Subject: Tracked robot for taking mud cores

Hello,

We run a coastal research station and supply equipment to partner stations. At low tide our people wade out for mud cores, which is slow and sometimes dangerous. We need a remote-controlled tracked robot with an arm that takes the cores and brings them back. We expect to order 20 a year.

A core should be at least 50 mm across and 80 mm long and not be stirred up. The mud's shear strength reaches 5 kPa. Each trip covers at least three sites, with the cores kept apart. Moisture, salinity and temperature are read at the same spot.

The robot must not press on the mud with more than 15 kPa. It climbs 20° slipways and travels at 3.5 km/h or more. Nothing between the tracks may hang lower than 40 mm above hard ground. One charge should last four hours.

It travels in our van, so with the arm folded it must stay within 1,350 mm long, 850 mm wide and 1,350 mm high, and weigh no more than 220 kg.

The arm carries 5 kg, tool included, at any reach. Our other tools fit the ISO 9409-1-50-4-M6 flange, so please keep to it. We supply a 150 mm survey antenna with a 5/8-11 thread and a network camera with a 1/4-20 thread. The camera should look out from at least 1 m above the ground.

Everything meets salt water and splashing mud: IP54, please. A stop button must halt the tracks and arm without relying on software. Station staff with ordinary hand tools should be able to change the battery or take off the sampler.

We hope to keep parts and assembly under 50,000 euros a robot. At our numbers we cannot carry large one-off costs.

Kind regards,
Field equipment, coastal station

**Design reasoning**

## What the mud asks of the machine

The mass budget is 170 kg, but adding up the pieces gives an estimated 193 kg. I use the heavier figure, 1,893 N.

- **Ground:** 15 kPa sets the track area.
- **Ramp:** 20° takes 648 N for the slope and about 356 N for rolling, if mud costs a fifth of the load. That is 502 N per track.
- **Core:** a 68 mm barrel pushed in 95 mm has π × 0.068 × 0.095 = 0.0203 m² of wall. At 5 kPa it holds with about 100 N. A vent tube adds about 20 N and limited suction 36 N, so the arm must lift 156 N.

## Choices that set the layout

| Question | Chosen | Alternative and why it loses |
|---|---|---|
| Belt width | 150 mm on 510 mm of ground: 14.1 kPa at 220 kg | 100 mm: 21 kPa |
| Arm's place | Near the front, 280 mm ahead of the hull's middle | In the middle, the same site is 0.72 m away. The shoulder's spare 84 N m then lifts at most 117 N |
| Sampler | Tube with a piston | An auger stirs the core |
| Joint gear | Hollow strain-wave gear | A planetary gear with 10 arcmin of play moves the wrist 2.7 mm at 925 mm, and a solid shaft blocks the cables |
| Joint housings | Sand cast | A shoulder housing milled from solid starts as a 6.2 kg block; a die-casting tool is a large one-off cost for 120 housings of three kinds a year |
| Hull | Welded mild steel | Aluminium is lighter, but the 220 kg limit allows the cheaper steel |

The battery lies low in the hull. The equipment box stands above it, with the sample basket on its lid. The arm can therefore reach both the mud ahead and the basket behind.

## Tracks that stay on uneven ground

Each side has three trailing arms and a front bogie between two 6 mm aluminium plates. Eight twin road wheels share the weight, about 237 N each. A trailing-arm wheel rises 27 mm before its rubber stop meets the plate; the bogie's road wheel rises only 7 mm.

The sprocket takes ten belt lugs at 43.2 mm pitch, so one turn moves the robot 432 mm. At 150 rpm that is 1.08 m/s, or 3.9 km/h. The lugs also guide the belt between the twin wheels.

The gearboxes reach below the hull's floor. Two narrow pods enclose their lower ends, with a ramp in front, and the floor between stays 95 mm up. Lip seals run on replaceable hardened sleeves, since grit would otherwise wear the axles.

## Six axes to set a tube upright

A robot on a slope leans both ways, so the wrist must tilt the barrel about two axes. The last axis turns the camera and needles around it. The upper arm is 460 mm between axes, the forearm 363 mm, and the wrist adds 102 mm: 925 mm of reach.

Three large joints share one set of internals and three small joints another. This keeps the number of different pieces down, which serves the price. The motors run at 3,030 rpm through a ratio of 101, which gives 180°/s.

| Axis | Worst need | Rated / peak |
|---|---|---|
| Each track, driving straight | 502 N × 0.0688 m = 35 N m | 45 / 135 N m |
| Base | 141 N m × sin 20° = 48 N m, on the ramp | 140 / 204 N m |
| Shoulder | 141 N m with the arm level and the 5 kg tool pointing straight out | 140 / 204 N m |
| Elbow | 156 N × 0.285 m, plus about 25 N m of weight = 69 N m | 140 / 204 N m |
| Wrist 1 | 156 N × 0.122 m, plus about 8 N m of weight = 27 N m | 28 / 70 N m |
| Wrist 2 | 5 kg held sideways at about 0.3 m = 15 N m | 28 / 70 N m |
| Wrist 3 | about 1 N m; the load is close to its axis | 28 / 70 N m |
| Piston | 5 kPa × π × 0.060 × 0.095 m² = 90 N | 300 / 400 N |

The shoulder figure adds 55 N m for the tool, whose centre is then about 1.11 m out, 54 for the three wrist joints and the tool flange, 7 for the forearm and 25 for the elbow joint and upper arm, from estimated link masses.

## Getting the core out of the mud, then out of the tube

The barrel has a 60 mm bore and a bevelled stainless shoe. As it goes in, the piston draws back at the same speed and stays at ground level. Its O-ring then holds the core by suction. Over the tub, the piston pushes the core out and runs 2 mm past the cutting edge.

A sealed hole under the core could pull with up to 0.1 N/mm² × 3,632 mm² = 363 N, which is more than the arm can lift. A thin tube beside the barrel lets air in there. A silicone sleeve keeps mud out of its ports and should open at about 10 kPa.

At 450 mm from the base axis, arm and tool take about 56 of the shoulder's 140 N m. That leaves 84 / 0.45 = 187 N for the 156 N needed.

A sprung probe reads moisture and salinity beside the barrel, and a separate needle reads temperature. Four tubs stand in the basket.

## Pieces, materials and processes for 20 robots

| Family | Material | Process and what it asks |
|---|---|---|
| Hull, sprocket discs | Mild steel S235 | Laser, bend, weld; flat outlines |
| Box, basket | Mild steel S235 | Laser, bend, weld, paint |
| Side plates, links | Aluminium 6061-T6 | Laser and drill; one thickness |
| Deck | Aluminium 5052-H32 | Laser, countersink |
| Wheels, hubs, flanges, motor cans | Aluminium 6061-T6 | Turn, then drill or mill |
| Joint housings, knee, upper arm | Aluminium A356 | Sand cast; seats machined |
| Forearm | Aluminium 6061-T6 | Sawn tube with bonded sleeves |
| Axles, drive shafts, centre tubes | Stainless 316 | Turn |
| Rotor shafts | Steel C45 | Turn |
| Barrel; shoe; piston | Aluminium 6061-T6; stainless 316; acetal | Turn |
| Joint caps | PA12 | Print; no mould to pay for |
| Gaskets | Closed-cell foam | Cut from sheet |

Motors, gears, bearings, belts, battery, actuator, control units and sensors are bought. The joints' driver boards are our own.

## Power, cables and stopping

A 48 V, 40 Ah battery stores 1,920 Wh. It feeds the tracks and arm through a 100 A fuse, an isolator and two contactors in series. The stop button acts on a safety relay, which opens both contactors. The relay also cuts the track drivers' enables and the supplies of the brakes and joint gate drivers. All eight spring-applied brakes then close without software.

The arm's power and data run through 8 mm bores in the joints. Only the tool's 14 mm hose runs outside, with loops for the base and wrists. All leads from inside the hull to the box meet in one docking connector.

## Assembly, and what station staff can reach

Weld the hull, fit the drives, hang the running gear on and lay the tracks. Then come the deck, drive tray and battery. Build the joints on the bench and join the arm from foot to wrist, plugging in each length of cable before its cap closes. Box, basket and mast follow.

For the battery, unplug the outside leads, take out four screws and lift off the box. Eight more screws open the hatch, and four free the battery's straps. The sampler comes off by its hose's plug and four screws and finds its place again on two dowels. A gearmotor change needs the deck off.

## Check against the brief

| Target | Verdict |
|---|---|
| 1,350 × 850 × 1,350 mm | Met: about 1,220 × 740 × 1,222 mm, with the wrist camera facing forward |
| 220 kg | Met on the 193 kg estimate; to be weighed |
| 15 kPa | 12.4 kPa on average; the front presses harder with the arm out, to be tested. Missed there with the arm straight out: 141 N m / 0.013 m³ adds 10.8 kPa, about 23 kPa in all. Missed too while a core is pulled: 156 N / 0.153 m² + (156 N × 0.7 m + 56 N m for arm and tool) / 0.013 m³ adds 13.7 kPa, about 26 kPa in all, if the tracks are evenly loaded with the arm folded. Can the station allow both? If not, the belts must be wider or longer on the ground, at a cost in size and mass still to be worked out |
| 20° slipway | Torque met driving straight; turning, grip and tipping to be tested |
| 3.5 km/h | Met: 3.9 km/h |
| 40 mm clearance | Met standing: 46 mm under the pods; less when a bump compresses the springs, down to 46 − 20 = 26 mm, where the belt under the sprocket meets the ground. That is a miss if the limit holds on the move too: stiffer rear springs or shallower pods must then be worked out |
| Four hours | 4.3 h at an assumed 450 W average; to be tested. Driving nonstop on mud takes 379 N × 1.08 m/s = 409 W at the belts alone, so the share of driving must be worked out and the battery enlarged if it falls short |
| Core 50 × 80 mm | Met in size: 60 × 95 mm; its condition to be tested |
| 5 kPa mud | Torque not yet shown: 27 of 28 N m at the first wrist is too close on an estimated pull. If the measured pull is higher, the barrel must sit nearer that axis; suction and venting to be tested |
| Three sites | Met: four tubs |
| Moisture, salinity, temperature | Met: probe and needle beside the barrel |
| 5 kg at any reach | Missed on estimated masses: 141 of 140 N m; to be tested with the weighed arm. The upper arm must be shorter, by a length to be worked out from those weights: each 10 mm saves about 1.7 N m and costs 10 mm of reach, also over the basket. The folded pose and the hose's run must be worked out with it: 30 mm less lowers the folded elbow and tool by 24 mm, and the needle then meets the lidar, and the elbow the basket, as the shoulder turns |
| Flange, antenna and camera threads | Met: four M6 on 50 mm, 5/8-11 and 1/4-20 |
| Camera at 1 m | Met: about 1.2 m |
| IP54 | To be tested |
| Salt water | Not shown: plates, links and wheels are bare aluminium against stainless screws and need anodising; the blackened springs need a coating |
| Stop without software | Met by the circuit; to be tested |
| Remote control | Hand-held radio controller; its range to be tested |
| Hand-tool service | Met, but the filled box is a lift for two people |
| 20 a year, no large one-off costs | Served by cut sheet, turned parts, sand casting and printed caps; casting patterns and belt tooling still to be priced |
| 50,000 euros | Not costed; shared joints and a steel hull serve it, but parts and assembly must be quoted before release |

Several weak spots stay open. The first wrist has little continuous reserve. In soft mud the pods will drag before the floor does. The bogie gives its road wheel little travel. The arm can reach the lidar, mast and antennas, so zones set in its controller keep it clear of them. The sampling pose leaves only about 100 mm of slack in the wrist hose. Trials on mud must show whether the wrist's gear, the pods' depth, the bogie's arm or the hose's length has to change.

The shoulder has no reserve at full reach, and that I do not accept. The model below still has the long upper arm and the 150 mm belts. The arm is not released until its new length, folded pose and hose run are settled, nor the tracks until the station allows 23 kPa with the arm out and 26 kPa during the pull, or the belts are changed.

design.py (build123d, millimetres) builds the pieces and their assembly, and ends with product, the parts list, where each made piece names the folder of its shop programs. Its other words: bodies: what moves as one, the first standing still; joins: how the copies of a body hold; joints: a tree, each at 0 in the pose drawn; stops: copies that meet at the end of a range; couples: gears, screws, belts and cables; springs: their two ends; cables: drawn only; order: each copy with the way it comes from, and how far; show: about six seconds of the product at work; digs: goes into the ground; yearly: how many are made in a year; spec: the ratings, loads, sizes and flows of such a product; drives: what moves each axis; tools: tool points with their payload. Part 1 of 5:

FILE: design.py
"""Tracked mudflat sampling robot: sprung rubber-track chassis, six-axis arm and piston corer."""

import math
from contextlib import contextmanager
from functools import cache
from types import SimpleNamespace as Sizes

from build123d import *


# ---- Threads and standard parts
PITCH = {3: 0.5, 4: 0.7, 5: 0.8, 6: 1, 8: 1.25, 16: 1.5}
CORE = {3: 2.5, 4: 3.3, 5: 4.2, 6: 5, 8: 6.8, 16: 14.5}
CLEAR = {3: 3.4, 4: 4.5, 5: 5.5, 6: 6.6, 8: 9}
CAP_HEAD = {3: (5.5, 2.5), 4: (7, 3), 5: (8.5, 4), 6: (10, 5), 8: (13, 6)}  # across, key
BUTTON_HEAD = {3: (5.7, 2), 4: (7.6, 2.5), 5: (9.5, 3), 6: (10.5, 4), 8: (14, 5)}
SUNK_HEAD, SUNK_BELOW = 2.24, 0.4  # ISO 10642 head in diameters; how far it lies under a round face
LEAD_IN, SLIP, GLUE, CUT_PLAY = 0.5, 0.06, 0.06, 0.2
EDGE_BREAK = 0.3  # on the cut edges of large sheets that a hand meets
DOWEL_PLAY, DOWEL_FLOAT = 0.03, 1  # of two dowels, one stands in a reamed hole and the other in a slot that is this much longer
SEAT_GRIP, RING_GRIP = 0.01, 0.012  # bearing seats: k5 on shafts, M7 in housings
GASKET_T, GASKET_GAP, PAD_T, PAD_GAP = 2.5, 1.6, 6, 4  # closed-cell foam, free and squeezed
SPACER_D, SPACER_HOLE, SEAL_WASHER_T = 12, 12.5, 1  # ISO 7089 M6 washers lie in the gaskets and take the screws' force
WHEEL_BEARING, DRIVE_BEARING, TAIL_BEARING = (12, 28, 8), (30, 55, 13), (10, 19, 5)  # 6001, 6006, 6800
WHEEL_SEAL, SHAFT_SEAL, GREASE_SEAL = (17, 28, 5), (35, 47, 7), (12, 18, 3)  # lip seals: shaft, outside, width
KEY_W, KEY_H, KEY_L, KEY_SEAT, KEY_TOP = 8, 7, 40, 8.5, 15.8  # DIN 6885 A on a shaft of 25

# ---- Running gear: places are (x, height); widths count from the middle of a track
GAUGE, TRACK_W = 550, 150
BELT_T, TREAD_H, TREAD_L, LUG_W, LUG_H, LUG_BASE, LUG_TIP = 6, 5, 20, 74, 12, 20, 10
SPROCKET, TEETH, TRACK_PITCH, LUGS, NOTCH_R, NOTCH_AT = (-345, 97), 10, 43.2, 46, 12, 64
CORD = BELT_T / 2  # belt and sprocket share their pitch at the cords, this far above the belt's inner face
SPROCKET_R = TEETH * TRACK_PITCH / (2 * math.pi) - CORD
ROAD_D, IDLER_D, ROLLER_D, WHEEL_W, WHEEL_BOSS, WHEEL_DISH, WHEEL_SEAT, WINDOWS = 98, 112, 72, 23, 6, 3, 20, 5
ROAD_X, ROAD_PITCH = -232, 170
ROAD = [(ROAD_X + k * ROAD_PITCH, BELT_T + TREAD_H + ROAD_D / 2) for k in range(4)]
IDLER, IDLER_TRAVEL, FRONT_ROLLER = (420, 178), 20, (356, 101)
TOP_ROLLERS = [(187, 198), (-76, 198), (-257, 184)]
LINK_END, LINK_TIES, BUMP = (-150, -75), (60, 133), 10  # from the pivot; degrees of spring travel
LINK_SLOPE = math.degrees(math.atan2(LINK_END[1], LINK_END[0]))
PIVOTS = [(x - LINK_END[0], z - LINK_END[1]) for x, z in ROAD[:3]]
BOGIE, BOGIE_TIE, BOGIE_HEEL, END_PINS = (314, 132), (322, 88), 52, [(-219, 146), (370, 152)]
STAYS = [(-200, 175), (-29, 178), (141, 178), (264, 178)]
STAY_SEAT, STAY_SPIGOT, STAY_PLAY, STAND_OFF_SEAT, HORN_R = 12, 2.8, 0.4, 16, 8
WASHER_D, WASHER_T = 21, 4  # DIN 7349 M8: thick enough to bridge the hole of a stay's spigot
PLATE_T, PLATE_GAP, LINK_GAP = 6, 54, 40
PLATE_OUT = PLATE_GAP / 2 + PLATE_T
# Each lip seal runs on a hardened sleeve; the wheel's boss enters the hub and covers it, but for a narrow gap full of grease
BEARING_OUT, WHEEL_SLEEVE_L, GRIT_GAP = PLATE_OUT - 2, 5.5, 0.3
WHEEL_BACK = (BEARING_OUT + WHEEL_SLEEVE_L - PLATE_OUT, WHEEL_SEAL[1] - 2 * GRIT_GAP)  # where a wheel's boss begins, and its diameter
HUB_D, HUB_SEAT, EYE_R, ROOT_R, LOBE_R, BUMP_R, PIN_D, SLEEVE_D, SLEEVE_SEAT, TIE_D = 36, 32, 21, 16, 22, 27, 16, 35, 20, 12
TENSION_X, TENSION_T, TENSION_PITCH, TENSION_SCREW = 338, 14, 28, 60
# The idler's hub is bonded in a yoke that slides between the side plates and is clamped to the outer one, by a key through the idler's small windows.
# A yaw of 15 N m puts 250 N on its broad faces; 3.9 kN of tension put 80 N/mm2 under the hardened button that the screw pushes
YOKE_R, YOKE_TAIL, YOKE_HEEL, YOKE_SCREW, BUTTON, BUTTON_SHANK = 22, 53, (-36, -7), (-45, 10), (10, 6), (6, 9)
CAPSTAN_D, CAPSTAN_T, CAPSTAN_HOLES, TOMMY_HOLE = 30, 8, 12, 4.2  # a bar of 4 swings 33 degrees in the plate's window; it sets the belt to 300 N
SPRING_R, SPRING_COILS, SPRING_GAP, SPRING_TAIL = 23, 3, 0.45, 9
# Three links and the bogie: wire, and degrees of preload. A link's spring bears 35 N m at rest, 230 N at its wheel, and 58 N m at the stop.
# All eight give 2230 N: 1730 N for the sprung weight and 500 N against the pull of the belts
SPRING_WIRES, SPRING_PRELOADS = (9, 9, 8.5, 7), (15, 15, 18, 18)
# Each arm's rebound stop is a spring pin, flush in both side plates, at these places from its pivot. Without it the arm hangs down until its spring is slack
REBOUNDS, REBOUND_D, REBOUND_L, REBOUND_SEAT = [(44, 24), (44, 24), (21, 27), (28, 16)], 8.1, 65, 1
REBOUND_PINS = [(x + u, z + v) for (x, z), (u, v) in zip([*PIVOTS, BOGIE], REBOUNDS)]
DRIVE_SPIGOT, DRIVE_FLOAT = 3, 0.5  # the drive bearings have this end float between the gearmotor's spigot and the housing's shoulder
DRIVE_D, DRIVE_PCD, DRIVE_SEATS, DRIVE_SEAL = 25, 76, (DRIVE_SPIGOT + DRIVE_FLOAT, 32), 50  # from the hull's side
SPROCKET_FROM, SPROCKET_GAP, SPROCKET_T, SPROCKET_BORE, SPROCKET_PCD, RIM_PCD, STAR_T = 58, 32, 12, 36, 49, 96, 3
MOTOR_OFFSET, MOTOR_LEAN, GEARBOX_T, MOTOR_L = 100, 35, 60, 150

# ---- Hull and deck
HULL_X, HULL_Y, HULL_T, SIDE_T, RIM_Z, RIM_T, FLOOR_Z = 475, 180, 3, 5, 241, 8, 98  # width and floor
BELLY = [(-469.5, RIM_Z), (-469.5, 156), (-410, 96.5), (395, 96.5), (469.5, 171), (469.5, RIM_Z)]
# A narrow pod under each gearbox, with a ramp in front; between them the floor stays 95 above the ground
POD, POD_Y, POD_WELL, DRAIN = [(-402, FLOOR_Z - HULL_T), (-402, 76), (-370, 50), (-325, 50), (-228, 93.6)], 102, (-400, -288), (-345, 58)
BREATHER = (-380, -60)  # in the deck, under the box
TRACK_MID = GAUGE / 2 - HULL_Y
RIM_TOP = RIM_Z + RIM_T
HATCHES = [(-456, -230, -164, 164), (-205, 153, -152, 152), (190, 450, -152, -102), (190, 450, 102, 152)]
BULKHEADS, RAILS, RAIL_T, RAIL_Y, RAIL_HOLE = (-218, 386), (-191, 141, 205, 365), 8, 122, 8
RAIL_TOP = FLOOR_Z + RAIL_T
BATTERY, BATTERY_X, TRAY, TRAY_T = (300, 290, 128), -25, (165, 378, -140, 140), 6
TRAY_TOP = RAIL_TOP + TRAY_T
# The tray's tongues enter the front bulkhead, and its two screws stand under the battery hatch. Drawn back into the empty battery bay, it has every terminal under the open hatch
TRAY_TAIL, TRAY_SCREWS, TRAY_TONGUES, TONGUE_W, TONGUE_L, TRAY_SLIDE = (131, 92), [(RAILS[1], y) for y in (-78, 78)], (-100, 100), 30, 16, 250
DECK_REAR, DECK_FRONT, DECK_Y, DECK_T, NOTCH = -534, 514, 360, 5, (195, 85)
DECK_Z = RIM_TOP + GASKET_GAP
DECK_TOP = DECK_Z + DECK_T
DECK_SCREWS = [(x, y) for x in (-464, 190, 320, 400, 464) for y in (-166, 166)] + [(x, side * y) for x, y in ((183, 80), (464, 98)) for side in (-1, 1)]
# A cover under the box closes the hatch over the battery; its screws go through the deck into the hull's rim
BATTERY_HATCH, BATTERY_COVER = HATCHES[1], (-229, 173, -176, 176)
HATCH_SCREWS = [(x, y) for x in (-218, -20, 163) for y in (-166, 166)] + [(x, 0) for x in (-218, 163)]
LASHING_HOLES, LASHING_D = [(-484, y) for y in (-206, 206)], 14
# Every lead between hull and box passes a docking connector, which parts as the shut box is lifted off its feet; its cone guides the box before the contacts meet
DOCK, DOCK_D, DOCK_CONE, DOCK_TOP, DOCK_UNDER, DOCK_INSERT, DOCK_PITCH, DOCK_EAR_T, LANE_Y = (-265, 85), 44, (36, 44), 50, 10, 32, 72, 5, 156
FUSE_HATCH, FUSE_HATCH_SIZE, COVER_LAP, COVER_T = (288, 126), (124, 40), 9, 3
ISOLATOR, ISOLATOR_SIZE, ISOLATOR_PITCH, ISOLATOR_HOLE = (228, -126), (100, 62, 85), 60, 42
WHIP, STUB, BEACON = (134, -215), (98, 200), (195, 225)
BEAM_X, BEAM_W, BEAM_T, BEAM_SCREWS = (372, 540, 648), 100, 4, [(x, y) for x in (400, 455) for y in (-25, 25)]
LIDAR_X, LIDAR_D, LIDAR_H, LIDAR_BASE, LIDAR_PITCH = 600, 96, 47, 10, 50

# ---- Equipment box, basket, mast and antenna
BOX_X, BOX_Y, SHEET_T, BEND_R, FRAME_T, FRAME_W = (-448, 70), 207, 2, 3, 5, 30
FOOT_X, FOOT_W, FOOT_H, FOOT_SCREWS, FOOT_BOLTS, FOOT_SCREW_Z = (-268, 12), 20, 30, (-243, -13), (-213, -128, -43), 18
BOX_Z, FRAME_Z = DECK_TOP + FOOT_H, 451
LID_Z = FRAME_Z + FRAME_T + GASKET_GAP
LID_TOP = LID_Z + SHEET_T
LID_X, LID_Y, VISOR = (-464, 74), (-250, 213), (45, 32)
LID_SCREWS = [(x, y) for x in (-433, -197, 40) for y in (-192, 192)]
GROMMET, GROMMET_D, STOP, STOP_PITCH, REMOTE, LAMP = (-18, -85), 24, (-292, -142), 44, (-120, -178), (-165, 318)
GROMMET_WAYS = {"stop": (-7, 5), "satellite": (0, 5), "camera": (7, 4)}  # place and diameter of each cable
GLANDS = {"arm": (45, 325), "tool": (-10, 356), "lidar": (-100, 325), "beacon": (110, 325)}  # in the front wall
PANEL_PLUG = (-8, 25)  # each of these leads unplugs from outside: the connector's two ends, from the wall
GLAND_CABLE, SIDE_HOLE, SIDE_HOLE_D = 7, (-243, 400), 7.5
COUPLER, COUPLER_L, COUPLER_SLOPE = (-47, 301), 28, 19  # each aerial lead parts here when the box comes off
HANDLE_X, HANDLE_Y, HANDLE_H, HANDLE_D, HANDLE_R = 61, (-232, -72), 52, 14, 22
SHELF, MOUNT_H, MOUNTS = (-410, 30, -168, 168), 20, [(x, y) for x in (-398, 18) for y in (-157, 157)]
SHELF_Z = BOX_Z + SHEET_T + MOUNT_H
SHELF_TOP = SHELF_Z + TRAY_T
BASKET_AT, BASKET_L, BASKET_W, BASKET_H = (-193, 35), 506, 180, 226
BASKET_HOLE, BASKET_COLUMNS, BASKET_ROWS, BASKET_PITCH, BASKET_TOP_ROW = 16, 9, 5, (51, 44), 20
BASKET_SCREWS = [(x, y) for x in (-432, 48) for y in (-15, 85)]
TUB, TUBS, TUB_PITCH = (112, 160, 90), 4, 114  # one for each site's core
MAST, MAST_D, NECK_D, MAST_PCD, MAST_FLANGE, COLLAR_Z, MAST_TOP, MAST_REACH, MAST_BEND, NECK_IN = (-358, -210), 32, 25, 68, 6, 965, 1204, 108, 55, 80
MAST_RIB = 34
NECK_ENTRY, MAST_EXIT = 72, 50  # where the camera's lead enters and leaves the mast, on its far side
CAMERA_THREAD, CAMERA_SCREW_L, CAMERA_PROUD, STUD_T = 6.35, 25.4, 4.4, 4  # 1/4-20 x 1 inch; ISO 1222 lets it stand 4.5 proud, within 0.2
STUD_BACK = STUD_T + CAMERA_PROUD - CAMERA_SCREW_L
BAR, BAR_Y, BAR_Z, BAR_SCREWS, GNSS_Y, POST_H, POST_PITCH, GNSS_D = 30, (-335, 110), 520, (-20, 90), -305, 75, 42, 150
BAR_X = BASKET_AT[0] - BASKET_L / 2 - BAR / 2
EAR = 8  # a unit's screws stand this far beyond its case
# Bought electrics: case, then (x, y, turn) of each copy
TRAY_UNITS = {"Track driver": ((120, 76, 36), [(245, -68, 0), (245, 68, 0)]), "Contactor": ((44, 42, 60), [(203, 0, 0), (283, 0, 0)]),
              "Minus bar": ((84, 26, 30), [(272, -124, 0)]), "Converter": ((90, 44, 34), [(350, -45, 90)]), "Inertial unit": ((44, 40, 24), [(350, 65, 90)]),
              "Brake chopper": ((80, 28, 30), [(149, 0, 90)])}
FUSE_UNITS, FUSE_PILLAR_H = {"Main fuse": ((44, 30, 45), [(255, 124, 0)]), "Branch fuses": ((34, 30, 45), [(324, 124, 0)])}, 75  # they stand up to their hatch
SHELF_UNITS = {"Arm controller": ((230, 170, 105), [(-105, 62, 0)]), "Computer": ((160, 116, 60), [(-95, -95, 0)]),
               "Satellite receiver": ((90, 76, 34), [(-262, -95, 0)]), "Radio": ((64, 46, 24), [(-360, -100, 90)]),
               "Network switch": ((76, 56, 30), [(-345, 105, 90)]), "Safety relay": ((86, 45, 85), [(-340, 0, 0)])}

# ---- Arm. A joint's z runs from the housing's front face to its cap; its branch points along x.
LARGE = Sizes(name="Large", gear=107, gear_to=34, gear_pcd=97, gear_m=4, gear_n=8, gear_screw=35, out=86, out_pcd=75, out_m=5, cup=62, seat=39, ring_to=52,
              spigot=98, depth=14, side_m=5, band=118, can=88, stator=(76, 46), stack=(46, 68), bearing=(25, 37, 7), brake=79, winding_r=34.5, lane=(48, 0), window=(52, 82))
SMALL = Sizes(name="Small", gear=79, gear_to=29, gear_pcd=71, gear_m=3, gear_n=6, gear_screw=25, out=62, out_pcd=53, out_m=4, cup=43, seat=33, ring_to=41,
              spigot=70, depth=10, side_m=3, band=87, can=63, stator=(50, 30), stack=(39, 57), bearing=(17, 26, 5), brake=66, winding_r=21, lane=(33, -11), window=(30, 58))
JOINT_GAP, OUT_Z, GEAR_Z, WAVE_Z, COLLAR_TO, RING_SCREWS, GROOVE = 4, 10, 14, (13, 26), 5, 6, (-2, 2.65)
RING_SEAT, RING_DEPTH, RING_PLAY, GROOVE_DEPTH = 3, 3, 0.2, 1.5  # the joint ring's seat and bore are this much wider than the gear's seat: gear and motor pass through it
DIAMOND_PIN, PIN_GRIP, OUT_DOWEL_ANGLE = (4, 6.5, 5.5, 1), 0.02, 30  # between each flange and its gear: diameter, shank, head and land; the shank's p6; degrees round the joint
SPIGOT_ROOM = 0.5  # between a spigot's end and its socket's floor
RING_ANGLES = (36, 90, 150, 210, 270, 324)  # one pair of a spigot's screws is out of step, so each link goes on one way only
TUBE_D, TUBE_BORE, TUBE_FROM, SHAFT_BORE, TAIL_D, BRAKE_T, STACK_D, STACK_BORE, STACK_PILOT, STACK_PCD = 12, 8, 2, 13, 16, 12, 63, 49, 1.5, 56
ENCODER_ROOM, ENCODER_H, POST_TOP, BOARD_D, BOARD_FLAT, BOARD_HOLE, BOARD_T, PILLAR_H = 15, 21, 26, 72, 31, 14, 1.6, 15
CODE_D, CODE_T, CODE_HUB, CODE_Z = 30, 3, 4, {"motor encoder": 0, "output encoder": 7.5}  # steel hubs keep the magnetic rings from the brake and from each other
FLAT, END_FLOAT, LEAD_R, LEAD_HOLE, PLUG_HOLE, SLEEVE_L = 0.6, 0.2, 21, 5.5, 6.5, 42
MOTOR_LEAD, LEADS = 140, {"brake": 235, "motor encoder": 200, "output encoder": 0}  # degrees round the joint
PHASE_R, PHASE_NOTCH = 34.5, 6.5  # a motor's cores rise outside its brake; in a small joint they get there through a notch in the end plate
PHASE_D, LEAD_D, BUS_D, BUS_PITCH, LOOP_H = 1.75, 2, 2.4, 2.5, 25  # PTFE cores; the top of their loops over the board
# Plugs as mated: poles, pitch, and length, width and height. All stand on the board's top, at (x, y, turn).
# Those of the bus pass the centre tube: first the CAN plug, then the two round single poles, of which plus is a pin and minus a socket
PLUGS = {"Power plug": (1, 5, (4.4, 4.4, 17)), "Motor plug": (3, 3.5, (12, 5.2, 17)), "Brake plug": (2, 1, (4, 2.9, 6.3)), "CAN plug": (5, 1, (7, 2.9, 6.3)), "Encoder plug": (4, 1, (6, 2.9, 6.3))}
SOCKETS = {"tube plus": ("Power plug", 2.75, -17, 0), "tube minus": ("Power plug", -2.75, -17, 0), "tube CAN": ("CAN plug", 0, -23.5, 0),
           "branch plus": ("Power plug", 10.5, -8, 0), "branch minus": ("Power plug", 10.5, -16, 0), "branch CAN": ("CAN plug", 17.5, -10, 90),
           "motor": ("Motor plug", 0, 23.3, 0), "brake": ("Brake plug", -7, -29, 0), "motor encoder": ("Encoder plug", -22, -19.5, 90), "output encoder": ("Encoder plug", 27, 12, 90)}
PIN_HOLE = 2
# A soft pad under the bridge leads its 3 W into the encoder housing, and so through brake, end plate and can into the casting
HEAT_PAD = (-10, 10, 11, 29.5)
SHOULDER = Sizes(name="Shoulder", joint=LARGE, drum=128, wall=5, length=132, slant=0, centre=66, branch=122, reach=73, top=152, marks=(180, 60))
ELBOW = Sizes(name="Elbow", joint=LARGE, drum=116, wall=5, length=128, slant=0, centre=66, branch=108, reach=73, top=152, marks=(60,))
WRIST = Sizes(name="Wrist", joint=SMALL, drum=86, wall=4.5, length=84, slant=14, centre=44, branch=80, reach=54, top=137, marks=(90, 105))
KNEE = Sizes(drum=116, wall=5, neck=22, length=106, centre=57, branch=80, reach=72, spigot=70, depth=14, side_m=5)
MARK_D, MARK_PIN, MARK_DEPTH, FOOT_MARK, KNEE_MARK, FLANGE_MARK = 10, 2.5, 1.8, 120, 60, 105  # a joint is mastered with its two marks in line
PORT_D, PORT_Z, PORT_ANGLE = 12, 22, 25  # the port for a tool's lead is blanked: this tool has its hose
BLEND, CAP_WALL, RECESS, CAP_PLATE, CAP_PLATE_R, CAP_PLATE_T = 3, 2.5, 4, 66, 24, 1
CAP_LIP, CAP_LIP_W, PRY_NOTCH = 0.6, 12, (8, 3)  # the plate that hides a cap's screws is bowed and sprung under two lips; a blade in its notch lifts it out
ARM_X, ARM_Z, UPPER_ARM, FOREARM, FOREARM_D, FOREARM_BORE, FLANGE_D, FLANGE_L = 280, 412, 460, 363, 76, 70, 84, 42
SLEEVE_COLLAR, SLEEVE_IN, SLEEVE_PIN = 2, 35, 20  # the forearm's ends, glued and clocked by a dowel
POSE = Sizes(base=24, shoulder=-37.5, elbow=106.5, wrist=15)
PEDESTAL, PEDESTAL_T, PEDESTAL_PITCH = 166, 15, 140
ARM_FOOT_D, ARM_FOOT_T, ARM_FOOT_PCD, ARM_FOOT_BODY, ARM_PLUG_Z = 150, 12, 132, 116, 32  # four M8 on 132, two dowels
ARM_FOOT_H = ARM_Z - SHOULDER.centre - JOINT_GAP - RIM_TOP - PEDESTAL_T
UPPER_TUBE_L = UPPER_ARM - SHOULDER.reach - ELBOW.reach - 2 * JOINT_GAP
FOREARM_TUBE_L = FOREARM - KNEE.reach - WRIST.reach
ISO_D, ISO_PCD, ISO_PILOT = 63, 50, 31.5  # ISO 9409-1-50-4-M6
HOSE_D, UPPER_TIE, FOREARM_TIE = 14, 250, 185

# ---- Corer: z runs down from the tool flange, x forward
ADAPTER_T, CORER_PLATE_T = 10, 10
CORER_Z = ADAPTER_T + CORER_PLATE_T
BARREL_X, BARREL_D, BARREL_BORE, HEAD_Z, BARREL_Z, SHOE_Z, SHOE_L, SHOE_SEAT = 20, 68, 60, 100, 112, 405, 22, 64
HEAD_SPIGOT, HEAD_SEAT, ROD_PCD, ROD_D, ACTUATOR_D, ACTUATOR_Z, PISTON_Z, PISTON_L = 14, 62, 48, 9, 36, (22, 256), 376, 48  # inside
SEAL_LEAD_ANGLE, SEAL_LEAD_L = 15, 2.5  # ISO 3601-2 lead-ins for the piston's ring
STROKE, EJECT = 120, 5  # the piston runs on past its place as drawn, to 2 beyond the cutting edge
PROBE_X, PROBE_D, PROBE_Z, CLAMP_Z, SLIDER_Z, CLAMP_T, CLAMP_EARS, CLAMP_EAR_W = -26, 12.7, (170, 372), 128, 312, 10, (-44, 66), 16
# The probe's case stays on the mud while the barrel goes in: its rod rises in a tube against a spring, 13 to 32 N
GUIDE_D, GUIDE_BORE, GUIDE_SLOT, PROBE_TRAVEL, PROBE_STOP_Z, PROBE_SHANK, PROBE_CASE_H = 16, 13, 6, 82, 224, (6, 14), 42
PROBE_SPRING = Sizes(wire=1.1, outer=12, coils=44, free=210, fitted=PROBE_Z[0] - CORER_Z)
# A tube on the barrel's far side lets air in under the core as it is lifted. Its tip cuts a channel that runs into the core's hole. The ports lie in the tip's lee,
# beside the shoe's bevel, under a silicone sleeve that mud presses shut and 10 kPa of suction lifts: 36 N on the barrel, and a tenth of what the sealed piston holds
# the core by. The tube comes off by one set screw, and with the tip unscrewed it is rodded straight through
AIR_D, AIR_BORE, AIR_ANGLE, AIR_Z, AIR_PORT = 8, 5, -105, (120, 413), 2.5
TIP_D, TIP_L, TIP_STEM, TIP_BORE, VALVE_D, VALVE_L = 13, 13, 8, 2.8, 7, 10
NEEDLE_D, NEEDLE_Z = 4, (430, 492)
STEM_D, STEM_R, STEM_ANGLE = 6, 39, -50  # the third needle's stem stands behind the barrel
JUNCTION, JUNCTION_H, JUNCTION_SCREWS = (10, 66, -55, -27), 56, [(51, -41), (61, -41)]  # behind the actuator
# The adapter stays on the arm. Corer, hub and camera hang on one plate under it, by two dowels and four screws that stand outside the barrel's rings
TOOL_SCREWS, TOOL_DOWELS, TOOL_EAR_R = [(-15, -31), (60, -19), (60, 19), (-15, 31)], [(-10, 0), (56, 0)], 9
BRACKET_TIP, BRACKET_W, CAMERA_SCREWS = 190, 26, [(172, 0), (183, 0)]


# ======== Sketches and features that many pieces share

def polar(r, angle):
    return r * math.cos(math.radians(angle)), r * math.sin(math.radians(angle))


def ring(pcd, count, start=0):
    """Places on a pitch circle."""
    return [polar(pcd / 2, start + 360 * k / count) for k in range(count)]


def pair(pitch, at=(0, 0), turn=0):
    """Two places about a middle."""
    return [(at[0] + x, at[1] + y) for x, y in ring(pitch, 2, turn)]


def on(z, places, side=1):
    """Frames on a face at height z, looking up (1) or down (-1)."""
    return [Pos(x, y, z) * Rot(0 if side > 0 else 180, 0, 0) for x, y in places]


def around(d, z, count, start):
    """Frames on a cylinder, looking outward."""
    return [Rot(0, 0, start + 360 * k / count) * Pos(d / 2, 0, z) * Rot(0, 90, 0) for k in range(count)]


def radial(d, z, angles=RING_ANGLES):
    """Frames on a cylinder at given angles, looking outward."""
    return [around(d, z, 1, a)[0] for a in angles]


def outline(corners, plane=Plane.XY):
    """A closed sketch through corners (x, y) or (x, y, radius)."""
    points, ends = [Vector(*c[:2]) for c in corners], []
    for k, (corner, here) in enumerate(zip(corners, points)):
        back, ahead = (points[k - 1] - here).normalized(), (points[(k + 1) % len(points)] - here).normalized()
        r, half = corner[2] if len(corner) > 2 else 0, math.radians(back.get_angle(ahead)) / 2
        ends.append((here + back * r / math.tan(half), here + (back + ahead).normalized() * r * (1 / math.sin(half) - 1), here + ahead * r / math.tan(half)) if r else (here,))
    with BuildSketch(plane) as sketch:
        with BuildLine():
            for before, end in zip(ends[-1:] + ends, ends):
                Line(before[-1], end[0])
                if len(end) > 1:
                    ThreePointArc(*end)
        make_face()
    return sketch.sketch


def panel(x0, x1, y0, y1, r=0, plane=Plane.XY):
    return outline([(x0, y0, r), (x1, y0, r), (x1, y1, r), (x0, y1, r)], plane)


def beside(path, distance):
    """The corners of an open path, moved to its left."""
    points = [Vector(*p) for p in path]
    normals = [Vector(a.Y - b.Y, b.X - a.X).normalized() for a, b in zip(points, points[1:])]
    moved = [p + (a + b) * distance / (1 + a.dot(b)) for p, a, b in zip(points, normals[:1] + normals, normals + normals[-1:])]
    return [(p.X, p.Y) for p in moved]


def folded(path, t, plane, r=BEND_R):
    """The section of a bent sheet about its middle line."""
    turns = [0] + [math.copysign(1, (b[0] - a[0]) * (c[1] - b[1]) - (b[1] - a[1]) * (c[0] - b[0])) for a, b, c in zip(path, path[1:], path[2:])] + [0]
    left, right = ([(*p, abs(turn) * (r + t / 2) - side * turn * t / 2) for p, turn in zip(beside(path, side * t / 2), turns)] for side in (1, -1))
    return outline(right + left[::-1], plane)


def tangents(circles):
    """For circles (x, y, r) listed anticlockwise: the outward angle at which a taut band leaves each."""
    return [math.degrees(math.atan2(b[1] - a[1], b[0] - a[0]) - math.acos((a[2] - b[2]) / math.dist(a[:2], b[:2]))) for a, b in zip(circles, circles[1:] + circles[:1])]


def taut(circles, grow=0, plane=Plane.XY):
    """The area inside a taut band round circles."""
    angles = tangents(circles)
    at = lambda circle, angle: Vector(*circle[:2]) + Vector(*polar(circle[2] + grow, angle))
    with BuildSketch(plane) as sketch:
        with BuildLine():
            for k, circle in enumerate(circles):
                meets, wrap = angles[k - 1], (angles[k] - angles[k - 1]) % 360
                Line(at(circles[k - 1], meets), at(circle, meets))
                ThreePointArc(at(circle, meets), at(circle, meets + wrap / 2), at(circle, meets + wrap))
        make_face()
    return sketch.sketch


def steps(row):
    """Corners (r, z) of a stepped profile z, d, z, d, ... z; a pair of diameters is a cone."""
    corners = []
    for z0, d, z1 in zip(row[0::2], row[1::2], row[2::2]):
        d0, d1 = d if isinstance(d, tuple) else (d, d)
        corners += [(d0 / 2, z0), (d1 / 2, z1)]
    return corners


def turned(outside, bore=None, edge=LEAD_IN):
    """Half the section of a turned piece, with a lead-in chamfer on each square edge."""
    corners = [Vector(*c) for c in dict.fromkeys(steps(outside) + steps(bore or (outside[0], 0, outside[-1]))[::-1])]
    broken = []
    for before, here, after in zip(corners[-1:] + corners, corners, corners[1:] + corners[:1]):
        back, ahead = before - here, after - here
        square = edge and here.X > 0 and ahead.normalized().cross(back.normalized()).Z > 0.999
        size = min(edge, back.length - 0.2, ahead.length - 0.2) if min(back.length, ahead.length) < 0.7 else min(edge, (min(back.length, ahead.length) - 0.3) / 2)
        broken += [here + back.normalized() * size, here + ahead.normalized() * size] if square and size >= 0.19 else [here]
    return outline([(p.X, p.Y) for p in broken], Plane.XZ)


def drilled(frames, d, depth):
    """Plain holes, sunk from each frame."""
    with Locations(*frames):
        Cylinder(d / 2, depth, align=HANGING, mode=Mode.SUBTRACT)


def pointed(frames, d, depth):
    """Blind holes that end in the drill's point."""
    drilled(frames, d, depth)
    with Locations(*[f * Pos(0, 0, -depth) for f in frames]):
        Cone(0, d / 2, 0.3 * d, align=HANGING, mode=Mode.SUBTRACT)


def tapped(frames, m, depth):
    """Blind threads, drilled three pitches deeper."""
    drilled(frames, m, depth)
    pointed(frames, CORE[m], depth + 3 * PITCH[m])


def dowel_holes(z, places, d):
    """A hole for the first dowel and, pointing at it, a slot for the second, through a plate from z down to 0."""
    hole, slot = (Vector(*p) for p in places)
    drilled(on(z, places[:1]), d + DOWEL_PLAY, z)
    with BuildSketch() as sketch:
        SlotCenterPoint(slot, slot + (slot - hole).normalized() * DOWEL_FLOAT / 2, d + DOWEL_PLAY)
    extrude(sketch.sketch, z, dir=UP, mode=Mode.SUBTRACT)


def countersunk(frames, m, depth):
    """Holes for ISO 10642 screws."""
    r = SUNK_HEAD * m / 2 + SUNK_BELOW + 0.3
    with Locations(*[f * Pos(0, 0, 0.3) * Rot(0, 0, 45) for f in frames]):
        Cone(1, r, r - 1, align=HANGING, mode=Mode.SUBTRACT)
        Cylinder(CLEAR[m] / 2, depth, align=HANGING, mode=Mode.SUBTRACT)


def bosses(frames, d, height):
    with Locations(*frames):
        Cylinder(d / 2, height, align=STANDING)


def plain_ring(d, bore, z0, z1, edge=0):
    with BuildPart() as piece:
        revolve(turned((z0, d, z1), (z0, bore, z1), edge), Axis.Z)
    return piece.part


STANDING, HANGING = (Align.CENTER, Align.CENTER, Align.MIN), (Align.CENTER, Align.CENTER, Align.MAX)
MIDDLE, UP = [(0, 0)], (0, 0, 1)
UPRIGHT = Rot(90, 0, 0)  # a plate's x and y become the robot's x and height


# ======== Standard parts

def make_screw(standard, m, length):
    with BuildPart() as screw:
        tip = (-length, (0.76 * m, m), -length + 0.12 * m, m)
        if standard == "ISO4762":
            (d, key), top = CAP_HEAD[m], m
            revolve(turned((*tip, 0, d, 0.9 * m, (d, 0.9 * d), top), edge=0), Axis.Z)
        elif standard == "ISO7380":
            (d, key), top = BUTTON_HEAD[m], 0.55 * m
            revolve(turned((*tip, 0, d, 0.1 * m, (d, 0.8 * m), top), edge=0), Axis.Z)
        elif standard == "ISO4026":
            key, top = m / 2, 0
            revolve(turned((*tip, top), edge=0), Axis.Z)
        else:
            key, top = BUTTON_HEAD[m][1], 0
            revolve(turned((*tip, (1 - SUNK_HEAD) * m / 2, (m, SUNK_HEAD * m), top), edge=0), Axis.Z)
        with BuildSketch(Plane.XY.offset(top)):
            RegularPolygon(key / 2, 6, major_radius=False)
        extrude(amount=-(0.55 if standard == "ISO4762" else 0.35) * m, mode=Mode.SUBTRACT)
    return screw.part


def make_bolt(m, length, across, height):
    with BuildPart() as bolt:
        revolve(turned((-length, (0.85 * m, m), 0.6 - length, m, 0), edge=0), Axis.Z)
        with BuildSketch():
            RegularPolygon(across / 2, 6, major_radius=False)
        extrude(amount=height)
    return bolt.part


def make_nut(m, across, height):
    with BuildPart() as nut:
        with BuildSketch():
            RegularPolygon(across / 2, 6, major_radius=False)
            Circle(m / 2, mode=Mode.SUBTRACT)
        extrude(amount=height)
    return nut.part


def make_bearing_ring(size, outer):
    bore, d, width = size
    parting = bore + 0.32 * (d - bore)
    return plain_ring(d, parting + 0.4, 0, width, 0.3) if outer else plain_ring(parting, bore, 0, width, 0.3)


def make_o_ring(bore, cord):
    with BuildPart() as seal:
        Torus((bore + cord) / 2, cord / 2)
    return seal.part


def make_lip_seal(size):
    bore, d, width = size
    return plain_ring(d, bore, 0, width)


def make_dowel(d, length):
    return plain_ring(d, 0, 0, length, d / 10)


def make_key():
    with BuildPart() as key:
        with BuildSketch(Plane.YZ.offset(KEY_SEAT)):
            SlotOverall(KEY_L, KEY_W, rotation=90)
        extrude(amount=KEY_H)
    return key.part


def make_panel_plug(m, across):
    inside, outside = PANEL_PLUG
    with BuildPart() as plug:
        revolve(turned((inside, m, 5.5, across + 2, outside - 6, (across + 2, m), outside), edge=0), Axis.Z)
        with BuildSketch():
            RegularPolygon(across / 2, 6, major_radius=False)
        extrude(amount=3.5)
    return plug.part


# ======== Running gear

TRACK_WHEELS = [(*SPROCKET, SPROCKET_R), (*ROAD[0], ROAD_D / 2), (*ROAD[3], ROAD_D / 2), (*FRONT_ROLLER, ROLLER_D / 2), (*IDLER, IDLER_D / 2),
                (*TOP_ROLLERS[1], ROLLER_D / 2), (*TOP_ROLLERS[2], ROLLER_D / 2)]


def track_places(shift=0.0):
    """A frame on the belt's inner face, x outward, at each pitch along the cords; the first lies behind the sprocket."""
    cords = [(x, y, r + CORD) for x, y, r in TRACK_WHEELS]
    angles, runs, places = tangents(cords), [], []
    for k, (a, b) in enumerate(zip(cords, cords[1:] + cords[:1])):
        runs.append((a, angles[k - 1], math.radians((angles[k] - angles[k - 1]) % 360) * a[2], math.sqrt(math.dist(a[:2], b[:2]) ** 2 - (a[2] - b[2]) ** 2)))
    length = sum(arc + straight for _, _, arc, straight in runs)
    for k in range(LUGS):
        s = (math.radians((180 - angles[-1]) % 360) * (SPROCKET_R + CORD) + (k + shift) * length / LUGS) % length
        for (x, y, r), meets, arc, straight in runs:
            if 0 <= s < arc + straight:
                places.append(Pos(x, y) * Rot(0, 0, meets + math.degrees(min(s, arc) / r)) * Pos(r - CORD, max(s - arc, 0)))
            s -= arc + straight
    return places


def make_track():
    inner, outer, tips = (taut(TRACK_WHEELS, grow) for grow in (0, BELT_T, BELT_T + TREAD_H))
    with BuildPart() as track:
        with BuildSketch():
            add(outer)
            add(inner, mode=Mode.SUBTRACT)
        extrude(amount=TRACK_W / 2, both=True)
        with BuildSketch():  # drive and guide lugs
            with Locations(*track_places()):
                Polygon((-LUG_H, LUG_TIP / 2), (-LUG_H, -LUG_TIP / 2), (1, -LUG_BASE / 2), (1, LUG_BASE / 2), align=None)
        extrude(amount=LUG_W / 2, both=True)
        for start, shift in ((2, 0), (-TRACK_W / 2, 0.5)):  # two staggered rows of tread bars
            with BuildSketch(Plane.XY.offset(start)):
                with Locations(*[p * Pos(BELT_T + 2, 0) for p in track_places(shift)]):
                    Rectangle(2 * TREAD_H, TREAD_L)
                add(tips, mode=Mode.INTERSECT)
            extrude(amount=TRACK_W / 2 - 2, dir=UP)
    return track.part


def bumped(pivot):
    """Where a road wheel's axle stands at the end of its travel."""
    x, y = polar(math.hypot(*LINK_END), LINK_SLOPE - BUMP)
    return pivot[0] + x, pivot[1] + y


def horn(k, turn=0):
    """The tip (x, y, r) of a horn, from the pivot of swing arm k. At rest a round seat in its flank lies on the rebound pin"""
    to, off = Vector(*REBOUNDS[k]), ROOT_R + REBOUND_D / 2 - REBOUND_SEAT
    normal = math.degrees(math.atan2(to.Y, to.X) + math.acos(off / to.length)) - turn
    tip = Vector(*polar(ROOT_R - HORN_R, normal)) + Vector(*polar(math.sqrt(to.length ** 2 - off ** 2) + 3.5, normal - 90))
    return tip.X, tip.Y, HORN_R


PLATE_WINDOWS = [[(-186, 149), (-156, 173), (-126, 170), (-106, 152)], [(-33, 150), (2, 170), (20, 151)], [(39, 164), (61, 181), (110, 181), (94, 164)],
                 [(207, 164), (224, 181), (247, 181), (239, 166)], [(285, 171), (285, 189), (330, 189), (330, 165), (297, 165)]]
PLATE_EDGE = [(-262, 170), (-240, 130), (-208, 114), (-169, 131, 15), (-110, 137), (-50, 137), (41, 142, 15), (70, 135), (110, 135), (132, 146, 15), (215, 150, 15),
              (240, 135), (274, 135), (290, 149, 6), (306, 135), (358, 136, 15), (420, 160), (420, 199), (-235, 199), (-257, 195)]


def make_side_plate():
    web, windows = outline(PLATE_EDGE), [outline([(*c, 2) for c in w]) for w in PLATE_WINDOWS]
    with BuildPart() as plate:
        with BuildSketch():
            add(web)
            with Locations(*TOP_ROLLERS):
                Circle(EYE_R)
            with Locations(*PIVOTS, Vector(*bumped(PIVOTS[0])) + Vector(*polar(LOBE_R + BUMP_R, 63))):  # each lobe but the front one is the bump stop of the wheel under it
                Circle(LOBE_R)
            with Locations(BOGIE):
                Circle(PIN_D - 2)
            with Locations(IDLER):
                SlotCenterToCenter(IDLER_TRAVEL, 2 * LOBE_R + 4)
                SlotCenterToCenter(IDLER_TRAVEL, HUB_SEAT, mode=Mode.SUBTRACT)
            with Locations(Vector(*IDLER) + Vector(*YOKE_SCREW)):
                SlotCenterToCenter(IDLER_TRAVEL, CLEAR[6], mode=Mode.SUBTRACT)
            add(windows, mode=Mode.SUBTRACT)
        extrude(amount=PLATE_T, dir=UP)
        drilled(on(PLATE_T, TOP_ROLLERS), HUB_SEAT, PLATE_T)
        drilled(on(PLATE_T, PIVOTS + END_PINS + [BOGIE]), 8.4, PLATE_T)
        drilled(on(PLATE_T, STAYS), STAY_SEAT + STAY_PLAY, PLATE_T)
        drilled(on(PLATE_T, REBOUND_PINS), REBOUND_D, PLATE_T)
        drilled(on(PLATE_T, pair(TENSION_PITCH, (TENSION_X, IDLER[1] - 2), 90)), CLEAR[5], PLATE_T)
    return plate.part


def swing_link(k):
    length = math.hypot(*LINK_END)
    bar, stop = (taut([(0, 0, ROOT_R), end]) for end in ((length, 0, 12), horn(k, LINK_SLOPE)))
    with BuildPart() as link:
        with BuildSketch():
            add(bar)
            add(stop)
            with Locations((length, 0)):
                Circle(EYE_R)
            with Locations((104, 0)):
                SlotOverall(38, 7, mode=Mode.SUBTRACT)
            with Locations((27, 0)):
                RectangleRounded(13, 14, 3, mode=Mode.SUBTRACT)
        extrude(amount=PLATE_T, dir=UP)
        drilled(on(PLATE_T, MIDDLE), SLEEVE_SEAT, PLATE_T)
        drilled(on(PLATE_T, [(length, 0)]), HUB_SEAT, PLATE_T)
        drilled(on(PLATE_T, [(x, 0) for x in LINK_TIES]), CLEAR[6], PLATE_T)
        drilled(on(PLATE_T, pair(32, (LINK_TIES[0], 0))), 5.5, PLATE_T)
        drilled([Rot(0, 0, -LINK_SLOPE) * Pos(*REBOUNDS[k], PLATE_T)], REBOUND_D, PLATE_T)
    return link.part


def make_trailing_link():
    return swing_link(0)


def make_front_link():
    return swing_link(2)


def make_bogie_plate():
    """Its heel meets the root of the third link at the end of the travel."""
    x, y, r = horn(3)
    root = Vector(*PIVOTS[2]) - Vector(*BOGIE)
    heel = pair(2 * BOGIE_HEEL, BOGIE, math.degrees(math.atan2(root.Y, root.X) + math.asin(2 * ROOT_R / root.length)) + BUMP)[0]
    with BuildPart() as plate:
        extrude(taut([(*ROAD[3], EYE_R), (*FRONT_ROLLER, EYE_R), (BOGIE[0] + x, BOGIE[1] + y, r), (*BOGIE, ROOT_R), (*heel, ROOT_R)]), PLATE_T, dir=UP)
        drilled(on(PLATE_T, [BOGIE]), SLEEVE_SEAT, PLATE_T)
        drilled(on(PLATE_T, [ROAD[3], FRONT_ROLLER]), HUB_SEAT, PLATE_T)
        drilled(on(PLATE_T, [BOGIE_TIE]), CLEAR[6], PLATE_T)
        drilled(on(PLATE_T, REBOUND_PINS[3:]), REBOUND_D, PLATE_T)
    return plate.part


def hub(gap):
    """A tube that two plates clamp between them, with a bearing and a lip seal in each end"""
    seat, floor, end, bore = HUB_SEAT - CUT_PLAY, BEARING_OUT - WHEEL_BEARING[2], PLATE_OUT + WHEEL_BOSS - 2 * GRIT_GAP, WHEEL_BEARING[1] - RING_GRIP
    with BuildPart() as tube:
        revolve(turned((-end, seat, -gap / 2, HUB_D, gap / 2, seat, end), (-end, bore, -floor, 24, floor, bore, end)), Axis.Z)
    return tube.part


def make_link_hub():
    return hub(LINK_GAP)


def make_plate_hub():
    return hub(PLATE_GAP)


def make_wheel_axle():
    d, shoulder, end = WHEEL_BEARING[0], BEARING_OUT - WHEEL_BEARING[2], PLATE_OUT + WHEEL_SEAT - 0.5
    with BuildPart() as axle:
        revolve(turned((-end, d - SLIP, -BEARING_OUT, (d - SLIP, d), 1 - BEARING_OUT, d, -shoulder, 15, shoulder, d, BEARING_OUT - 1, (d, d - SLIP), BEARING_OUT, d - SLIP, end)), Axis.Z)
        tapped(on(end, MIDDLE) + on(-end, MIDDLE, -1), 6, 12)
    return axle.part


def spoked_wheel(d):
    """Half of a twin wheel, with five large and five small windows."""
    face, k = WHEEL_BOSS + WHEEL_W, d / ROAD_D
    large = outline([(28 * k + x, y, 6) for x, y in ring(29 * k, 6)])
    small = outline([(29 * k, 0, 3.2), (43 * k, -10.5 * k, 3.2), (43 * k, 10.5 * k, 3.2)])
    with BuildPart() as wheel:
        revolve(turned((*WHEEL_BACK, WHEEL_BOSS, d, face), (WHEEL_BACK[0], WHEEL_BEARING[0], WHEEL_SEAT, CLEAR[6], face - WHEEL_DISH, d - 8, face)), Axis.Z)
        with BuildSketch():
            with PolarLocations(0, WINDOWS):
                add(large)
            with PolarLocations(0, WINDOWS, 180 / WINDOWS):
                add(small)
        extrude(amount=face, dir=UP, mode=Mode.SUBTRACT)
    return wheel.part


def make_road_wheel():
    return spoked_wheel(ROAD_D)


def make_idler():
    return spoked_wheel(IDLER_D)


def make_roller():
    face = WHEEL_BOSS + WHEEL_W
    with BuildPart() as roller:
        revolve(turned((*WHEEL_BACK, WHEEL_BOSS, ROLLER_D, face - 2, (ROLLER_D, ROLLER_D - 4), face),
                       (WHEEL_BACK[0], WHEEL_BEARING[0], WHEEL_SEAT, CLEAR[6], face - WHEEL_DISH, (ROLLER_D - 26, ROLLER_D - 16), face)), Axis.Z)
    return roller.part


def tapped_pin(d, length, m, depth):
    with BuildPart() as pin:
        revolve(turned((-length / 2, d, length / 2)), Axis.Z)
        tapped(on(length / 2, MIDDLE) + on(-length / 2, MIDDLE, -1), m, depth)
    return pin.part


def make_plate_pin():
    return tapped_pin(PIN_D - 0.1, PLATE_GAP, 8, 21)


def make_rebound_pin():
    """It is 8.4 across when free, and is drawn as a plain tube, as wide as it sits in its holes"""
    return plain_ring(REBOUND_D, 5.4, -REBOUND_L / 2, REBOUND_L / 2, LEAD_IN)


def make_link_tie():
    return tapped_pin(TIE_D, LINK_GAP, 6, 12)


def make_pivot_sleeve():
    end, seat = PLATE_GAP / 2 - 0.15, SLEEVE_SEAT - CUT_PLAY
    with BuildPart() as sleeve:
        revolve(turned((-end, seat, -LINK_GAP / 2, SLEEVE_D, LINK_GAP / 2, seat, end), (-end, PIN_D, end)), Axis.Z)
    return sleeve.part


def make_plate_stay():
    """A spacer with a spigot for each side plate; the screw that holds the running gear passes through it"""
    end = PLATE_GAP / 2 + STAY_SPIGOT
    with BuildPart() as stay:
        revolve(turned((-end, STAY_SEAT, -PLATE_GAP / 2, PIN_D - 0.1, PLATE_GAP / 2, STAY_SEAT, end), (-end, 8.5, end)), Axis.Z)
    return stay.part


def make_stand_off():
    """Welded into the hull's side; its wide foot spreads the running gear's moment, and its tip locates the inner side plate"""
    length = TRACK_MID - PLATE_OUT
    with BuildPart() as post:
        revolve(turned((-STAY_SPIGOT, STAY_SEAT, 0, 22, length - 14, (22, 46), length - 3, 46, length, STAND_OFF_SEAT - CUT_PLAY, length + SIDE_T - 1)), Axis.Z)
        tapped(on(-STAY_SPIGOT, MIDDLE, -1), 8, 18)
    return post.part


def make_bump_ring():
    return plain_ring(2 * BUMP_R, HUB_SEAT, 0, PLATE_T)


def make_tension_block():
    with BuildPart() as block:
        with Locations((0, -2)):
            Box(TENSION_T, TENSION_PITCH + 12, PLATE_GAP)
        drilled([Pos(TENSION_T / 2, 0) * Rot(0, 90, 0)], 8, TENSION_T)
        for side in (1, -1):
            tapped(on(side * PLATE_GAP / 2, pair(TENSION_PITCH, (0, -2), 90), side), 5, 12)
    return block.part


YOKE_END = Pos(-YOKE_TAIL, 0) * Rot(0, -90, 0)


def make_idler_yoke():
    (x, y), r, half, bore = YOKE_HEEL, YOKE_R, PLATE_GAP / 2, HUB_D + GLUE
    with BuildPart() as yoke:
        extrude(outline([(-YOKE_TAIL, y, 1), (x, y, 12), (x + y + r, -r, 5), (r, -r, r - 1), (r, r, r - 1), (-YOKE_TAIL, r, 3)]), half, both=True)
        revolve(turned((-half, (bore + 1, bore), LEAD_IN - half, bore, half - LEAD_IN, (bore, bore + 1), half), edge=0), Axis.Z, mode=Mode.SUBTRACT)
        tapped(on(half, [YOKE_SCREW]) + on(-half, [YOKE_SCREW], -1), 6, 15)  # for the right and the left track
        pointed([YOKE_END], BUTTON_SHANK[0], BUTTON_SHANK[1] + 2)
    return yoke.part


def make_thrust_button():
    with BuildPart() as button:
        revolve(turned((-BUTTON_SHANK[1], BUTTON_SHANK[0] + RING_GRIP, 0, *BUTTON), edge=0.3), Axis.Z)  # DIN 6321: the shank is ground to n6
    return button.part


def make_capstan_nut():
    with BuildPart() as nut:
        bosses(on(0, MIDDLE), CAPSTAN_D, CAPSTAN_T)
        drilled(on(CAPSTAN_T, MIDDLE), 8, CAPSTAN_T)
        pointed(around(CAPSTAN_D, CAPSTAN_T / 2, CAPSTAN_HOLES, 15), TOMMY_HOLE, 5)
    return nut.part


def spring_legs(k):
    """Heading and length of the legs of spring k: one lies on the link's tie or the bogie's hub, one on a pin of the side plates."""
    pivot, pin = [*PIVOTS, BOGIE][k], [*STAYS[1:], END_PINS[1]][k]
    moving = (Vector(*ROAD[3]) - Vector(*pivot), HUB_D) if pivot == BOGIE else (Vector(*polar(LINK_TIES[0], LINK_SLOPE)), TIE_D)
    legs = []
    for to, d, hand in ((*moving, -1), (Vector(*pin) - Vector(*pivot), PIN_D - 0.1, 1)):
        off = SPRING_R + (d + SPRING_WIRES[k]) / 2
        legs.append((math.degrees(math.atan2(to.Y, to.X) + hand * math.asin(off / to.length)) % 360, math.sqrt(to.length ** 2 - off ** 2) + SPRING_TAIL))
    wound = (legs[1][0] - legs[0][0] - 180) % 360 + 360 * SPRING_COILS
    return legs, wound, wound / 360 * (SPRING_WIRES[k] + SPRING_GAP)


def spring_ends(k):
    """Root and tip of each leg."""
    legs, _, height = spring_legs(k)
    roots = [Vector(*polar(SPRING_R, heading - 90 * hand), hand * height / 2) for (heading, _), hand in zip(legs, (-1, 1))]
    return [(root, root + Vector(*polar(length, heading))) for root, (heading, length) in zip(roots, legs)]

def torsion_spring(k):
    """The coils are drawn as a plain ring"""
    half, wire = (spring_legs(k)[2] + SPRING_WIRES[k]) / 2 + 0.05, SPRING_WIRES[k] / 2
    with BuildPart() as spring:
        revolve(panel(SPRING_R - wire - 0.05, SPRING_R + wire + 0.05, -half, half, wire - 0.5, Plane.XZ), Axis.Z)
        for root, tip in spring_ends(k):
            bosses([Plane(root, z_dir=tip - root).location], 2 * wire, (tip - root).length)
    return spring.part


def make_link_spring():
    return torsion_spring(0)


def make_front_spring():
    return torsion_spring(2)


def make_bogie_spring():
    return torsion_spring(3)


# ---- Track drive: z runs outward from the hull's side

def make_drive_housing():
    with BuildPart() as housing:
        revolve(turned((0, 88, 10, 64, SPROCKET_FROM + 2), (0, DRIVE_BEARING[1] - RING_GRIP, DRIVE_SEATS[1] + DRIVE_BEARING[2], SHAFT_SEAL[1], DRIVE_SEAL + SHAFT_SEAL[2], SPROCKET_BORE + 1, SPROCKET_FROM + 2)), Axis.Z)
        drilled(on(10, ring(DRIVE_PCD, 4, 45)), CLEAR[6], 10)
    return housing.part


DRIVE_KEYS = (-30, TRACK_MID - 6)
SPROCKET_OUT = TRACK_MID + SPROCKET_GAP / 2 + SPROCKET_T


def make_drive_shaft():
    d, seat = DRIVE_D - 0.04, DRIVE_BEARING[0] + SEAT_GRIP
    with BuildPart() as shaft:
        revolve(turned((-56, d, 0, seat, DRIVE_SEATS[0] + DRIVE_BEARING[2], 36, DRIVE_SEATS[1], seat, SPROCKET_FROM, d, SPROCKET_OUT - 0.5)), Axis.Z)
        with BuildSketch(Plane.YZ.offset(KEY_SEAT)):
            with Locations(*[(0, z) for z in DRIVE_KEYS]):
                SlotOverall(KEY_L, KEY_W, rotation=90)
        extrude(amount=KEY_H, mode=Mode.SUBTRACT)
        tapped(on(SPROCKET_OUT - 0.5, MIDDLE), 8, 16)
    return shaft.part


def make_wear_sleeve():
    return plain_ring(SHAFT_SEAL[0], DRIVE_BEARING[0], DRIVE_SEATS[1] + DRIVE_BEARING[2], SPROCKET_FROM, LEAD_IN)


def make_sprocket_hub():
    seat = SPROCKET_BORE - CUT_PLAY
    with BuildPart() as boss:
        revolve(turned((SPROCKET_FROM, seat, TRACK_MID - SPROCKET_GAP / 2, 62, TRACK_MID + SPROCKET_GAP / 2, seat, SPROCKET_OUT), (SPROCKET_FROM, DRIVE_D, SPROCKET_OUT)), Axis.Z)
        extrude(panel(0, KEY_TOP, -KEY_W / 2, KEY_W / 2), SPROCKET_OUT, dir=UP, mode=Mode.SUBTRACT)
        drilled(on(TRACK_MID + SPROCKET_GAP / 2, ring(SPROCKET_PCD, 6, 30)), CLEAR[6], SPROCKET_GAP)
    return boss.part


def sprocket_plate(hub_hole, rim_hole):
    with BuildPart() as plate:
        with BuildSketch() as disc:
            Circle(SPROCKET_R)
            with PolarLocations(NOTCH_AT, TEETH):
                Circle(NOTCH_R, mode=Mode.SUBTRACT)
            fillet(disc.vertices(), 2)
        extrude(amount=SPROCKET_T)
        drilled(on(SPROCKET_T, MIDDLE), SPROCKET_BORE, SPROCKET_T)
        drilled(on(SPROCKET_T, ring(SPROCKET_PCD, 6, 30)), hub_hole, SPROCKET_T)
        drilled(on(SPROCKET_T, ring(RIM_PCD, TEETH // 2, 180 / TEETH)), rim_hole, SPROCKET_T)
    return plate.part


def make_outer_sprocket():
    return sprocket_plate(CLEAR[6], CLEAR[5])


def make_inner_sprocket():
    return sprocket_plate(6, 5)


def make_sprocket_spacer():
    return plain_ring(10, CLEAR[5], 0, SPROCKET_GAP, LEAD_IN)


def make_hub_star():
    with BuildPart() as star:
        with BuildSketch():
            Circle(SPROCKET_PCD / 2 - 2)
            with Locations(*ring(SPROCKET_PCD, 6, 30)):
                Circle(6.5)
        extrude(amount=STAR_T)
        drilled(on(STAR_T, MIDDLE), CLEAR[8], STAR_T)
        drilled(on(STAR_T, ring(SPROCKET_PCD, 6, 30)), CLEAR[6], STAR_T)
    return star.part


def make_gearmotor():
    back = -SIDE_T - GEARBOX_T
    with BuildPart() as case:
        extrude(taut([(0, 0, 44), (0, MOTOR_OFFSET, 44)], plane=Plane.XY.offset(back)), GEARBOX_T, dir=UP)
        extrude(panel(-40, 40, MOTOR_OFFSET - 40, MOTOR_OFFSET + 40, 14, Plane.XY.offset(back)), 30 - MOTOR_L, dir=UP)  # 80 frame motor
        bosses(on(back, [(0, MOTOR_OFFSET)], -1), 70, MOTOR_L)  # brake and encoder
        revolve(turned((-SIDE_T, DRIVE_BEARING[1] - SLIP, DRIVE_SPIGOT), (-SIDE_T, 47, DRIVE_SPIGOT), 0), Axis.Z)
        drilled(on(-SIDE_T, MIDDLE), 40.2, GEARBOX_T)
        drilled(on(-22.9, MIDDLE), 60.2, 20.2)  # room for the last gear
        drilled(on(-SIDE_T, ring(DRIVE_PCD, 4, 45 + MOTOR_LEAN)), 6, 15)
    return case.part


def make_gearmotor_output():
    with BuildPart() as output:
        revolve(turned((-SIDE_T - GEARBOX_T, 40, -43, 60, -23, 40, -SIDE_T), (-SIDE_T - GEARBOX_T, DRIVE_D, -SIDE_T)), Axis.Z)
        extrude(panel(0, KEY_TOP, -KEY_W / 2, KEY_W / 2), -SIDE_T - GEARBOX_T, dir=UP, mode=Mode.SUBTRACT)
    return output.part


# ======== Hull and deck

def make_hull_belly():
    with BuildPart() as belly:
        extrude(folded(BELLY, HULL_T, Plane.XZ, 4), HULL_Y - SIDE_T, both=True)
        for y0, y1 in ((POD_Y, HULL_Y), (-HULL_Y, -POD_Y)):
            extrude(panel(*POD_WELL, y0, y1, 2), FLOOR_Z + 1, dir=UP, mode=Mode.SUBTRACT)
    return belly.part


def make_pod_floor():
    with BuildPart() as floor:
        extrude(folded(POD, HULL_T, Plane.XZ, 4), (HULL_Y - SIDE_T - POD_Y) / 2, both=True)
    return floor.part


def pod_edge(top):
    """The corners of a plate that closes a pod, up to a height; it stands proud as a land for the weld."""
    rear, *low, tip = beside(POD, -3.5)
    (x, z), slope = low[-1], (tip[1] - low[-1][1]) / (tip[0] - low[-1][0])
    return [(rear[0], top), *[(*c, 8) for c in low], (x + (top - 3 - z) / slope, top - 3), (x + (top - 3 - z) / slope, top)]


def make_pod_cheek():
    with BuildPart() as cheek:
        extrude(outline(pod_edge(FLOOR_Z - HULL_T)), SIDE_T, dir=UP)
        drilled(on(SIDE_T, [DRAIN]), 6, SIDE_T)
    return cheek.part


def make_hull_side():
    with BuildPart() as side:
        edge = beside(BELLY, -5.5)  # stands proud of the belly as a land for the weld
        bends = [(*c, 8) for c in edge[1:-1]]
        extrude(outline([edge[0], *bends, edge[-1]]), SIDE_T, dir=UP)
        extrude(outline(pod_edge(FLOOR_Z - HULL_T)), SIDE_T, dir=UP)
        drilled(on(SIDE_T, STAYS), STAND_OFF_SEAT, SIDE_T)
        drilled(on(SIDE_T, [SPROCKET]), DRIVE_BEARING[1] + 0.4, SIDE_T)
        drilled([Pos(*SPROCKET) * f for f in on(SIDE_T, ring(DRIVE_PCD, 4, 45))], CLEAR[6], SIDE_T)
    return side.part


PEDESTAL_SCREWS = [(x * PEDESTAL_PITCH / 2, y * PEDESTAL_PITCH / 2) for x in (-1, 1) for y in (-1, 1)]


def make_hull_rim():
    with BuildPart() as rim:
        extrude(panel(-HULL_X, HULL_X, -HULL_Y, HULL_Y), RIM_T, dir=UP)
        for hatch in HATCHES:
            extrude(panel(*hatch, 6), RIM_T, dir=UP, mode=Mode.SUBTRACT)
        drilled(on(RIM_T, DECK_SCREWS + HATCH_SCREWS + BEAM_SCREWS), 6, RIM_T)
        drilled([Pos(ARM_X, 0) * f for f in on(RIM_T, PEDESTAL_SCREWS)], 8, RIM_T)
    return rim.part


def make_bulkhead():
    half = HULL_Y - SIDE_T
    with BuildPart() as wall:
        extrude(panel(-half, half, FLOOR_Z, RIM_Z), HULL_T, dir=UP)
        for y0, y1 in ((-half + 8, -15), (15, half - 8)):
            extrude(panel(y0, y1, FLOOR_Z + 22, RIM_Z - 18, 10), HULL_T, dir=UP, mode=Mode.SUBTRACT)
        for y in TRAY_TONGUES:
            extrude(panel(y - TONGUE_W / 2 - 1, y + TONGUE_W / 2 + 1, RAIL_TOP - 1, TRAY_TOP + 2 * CUT_PLAY), HULL_T, dir=UP, mode=Mode.SUBTRACT)
    return wall.part
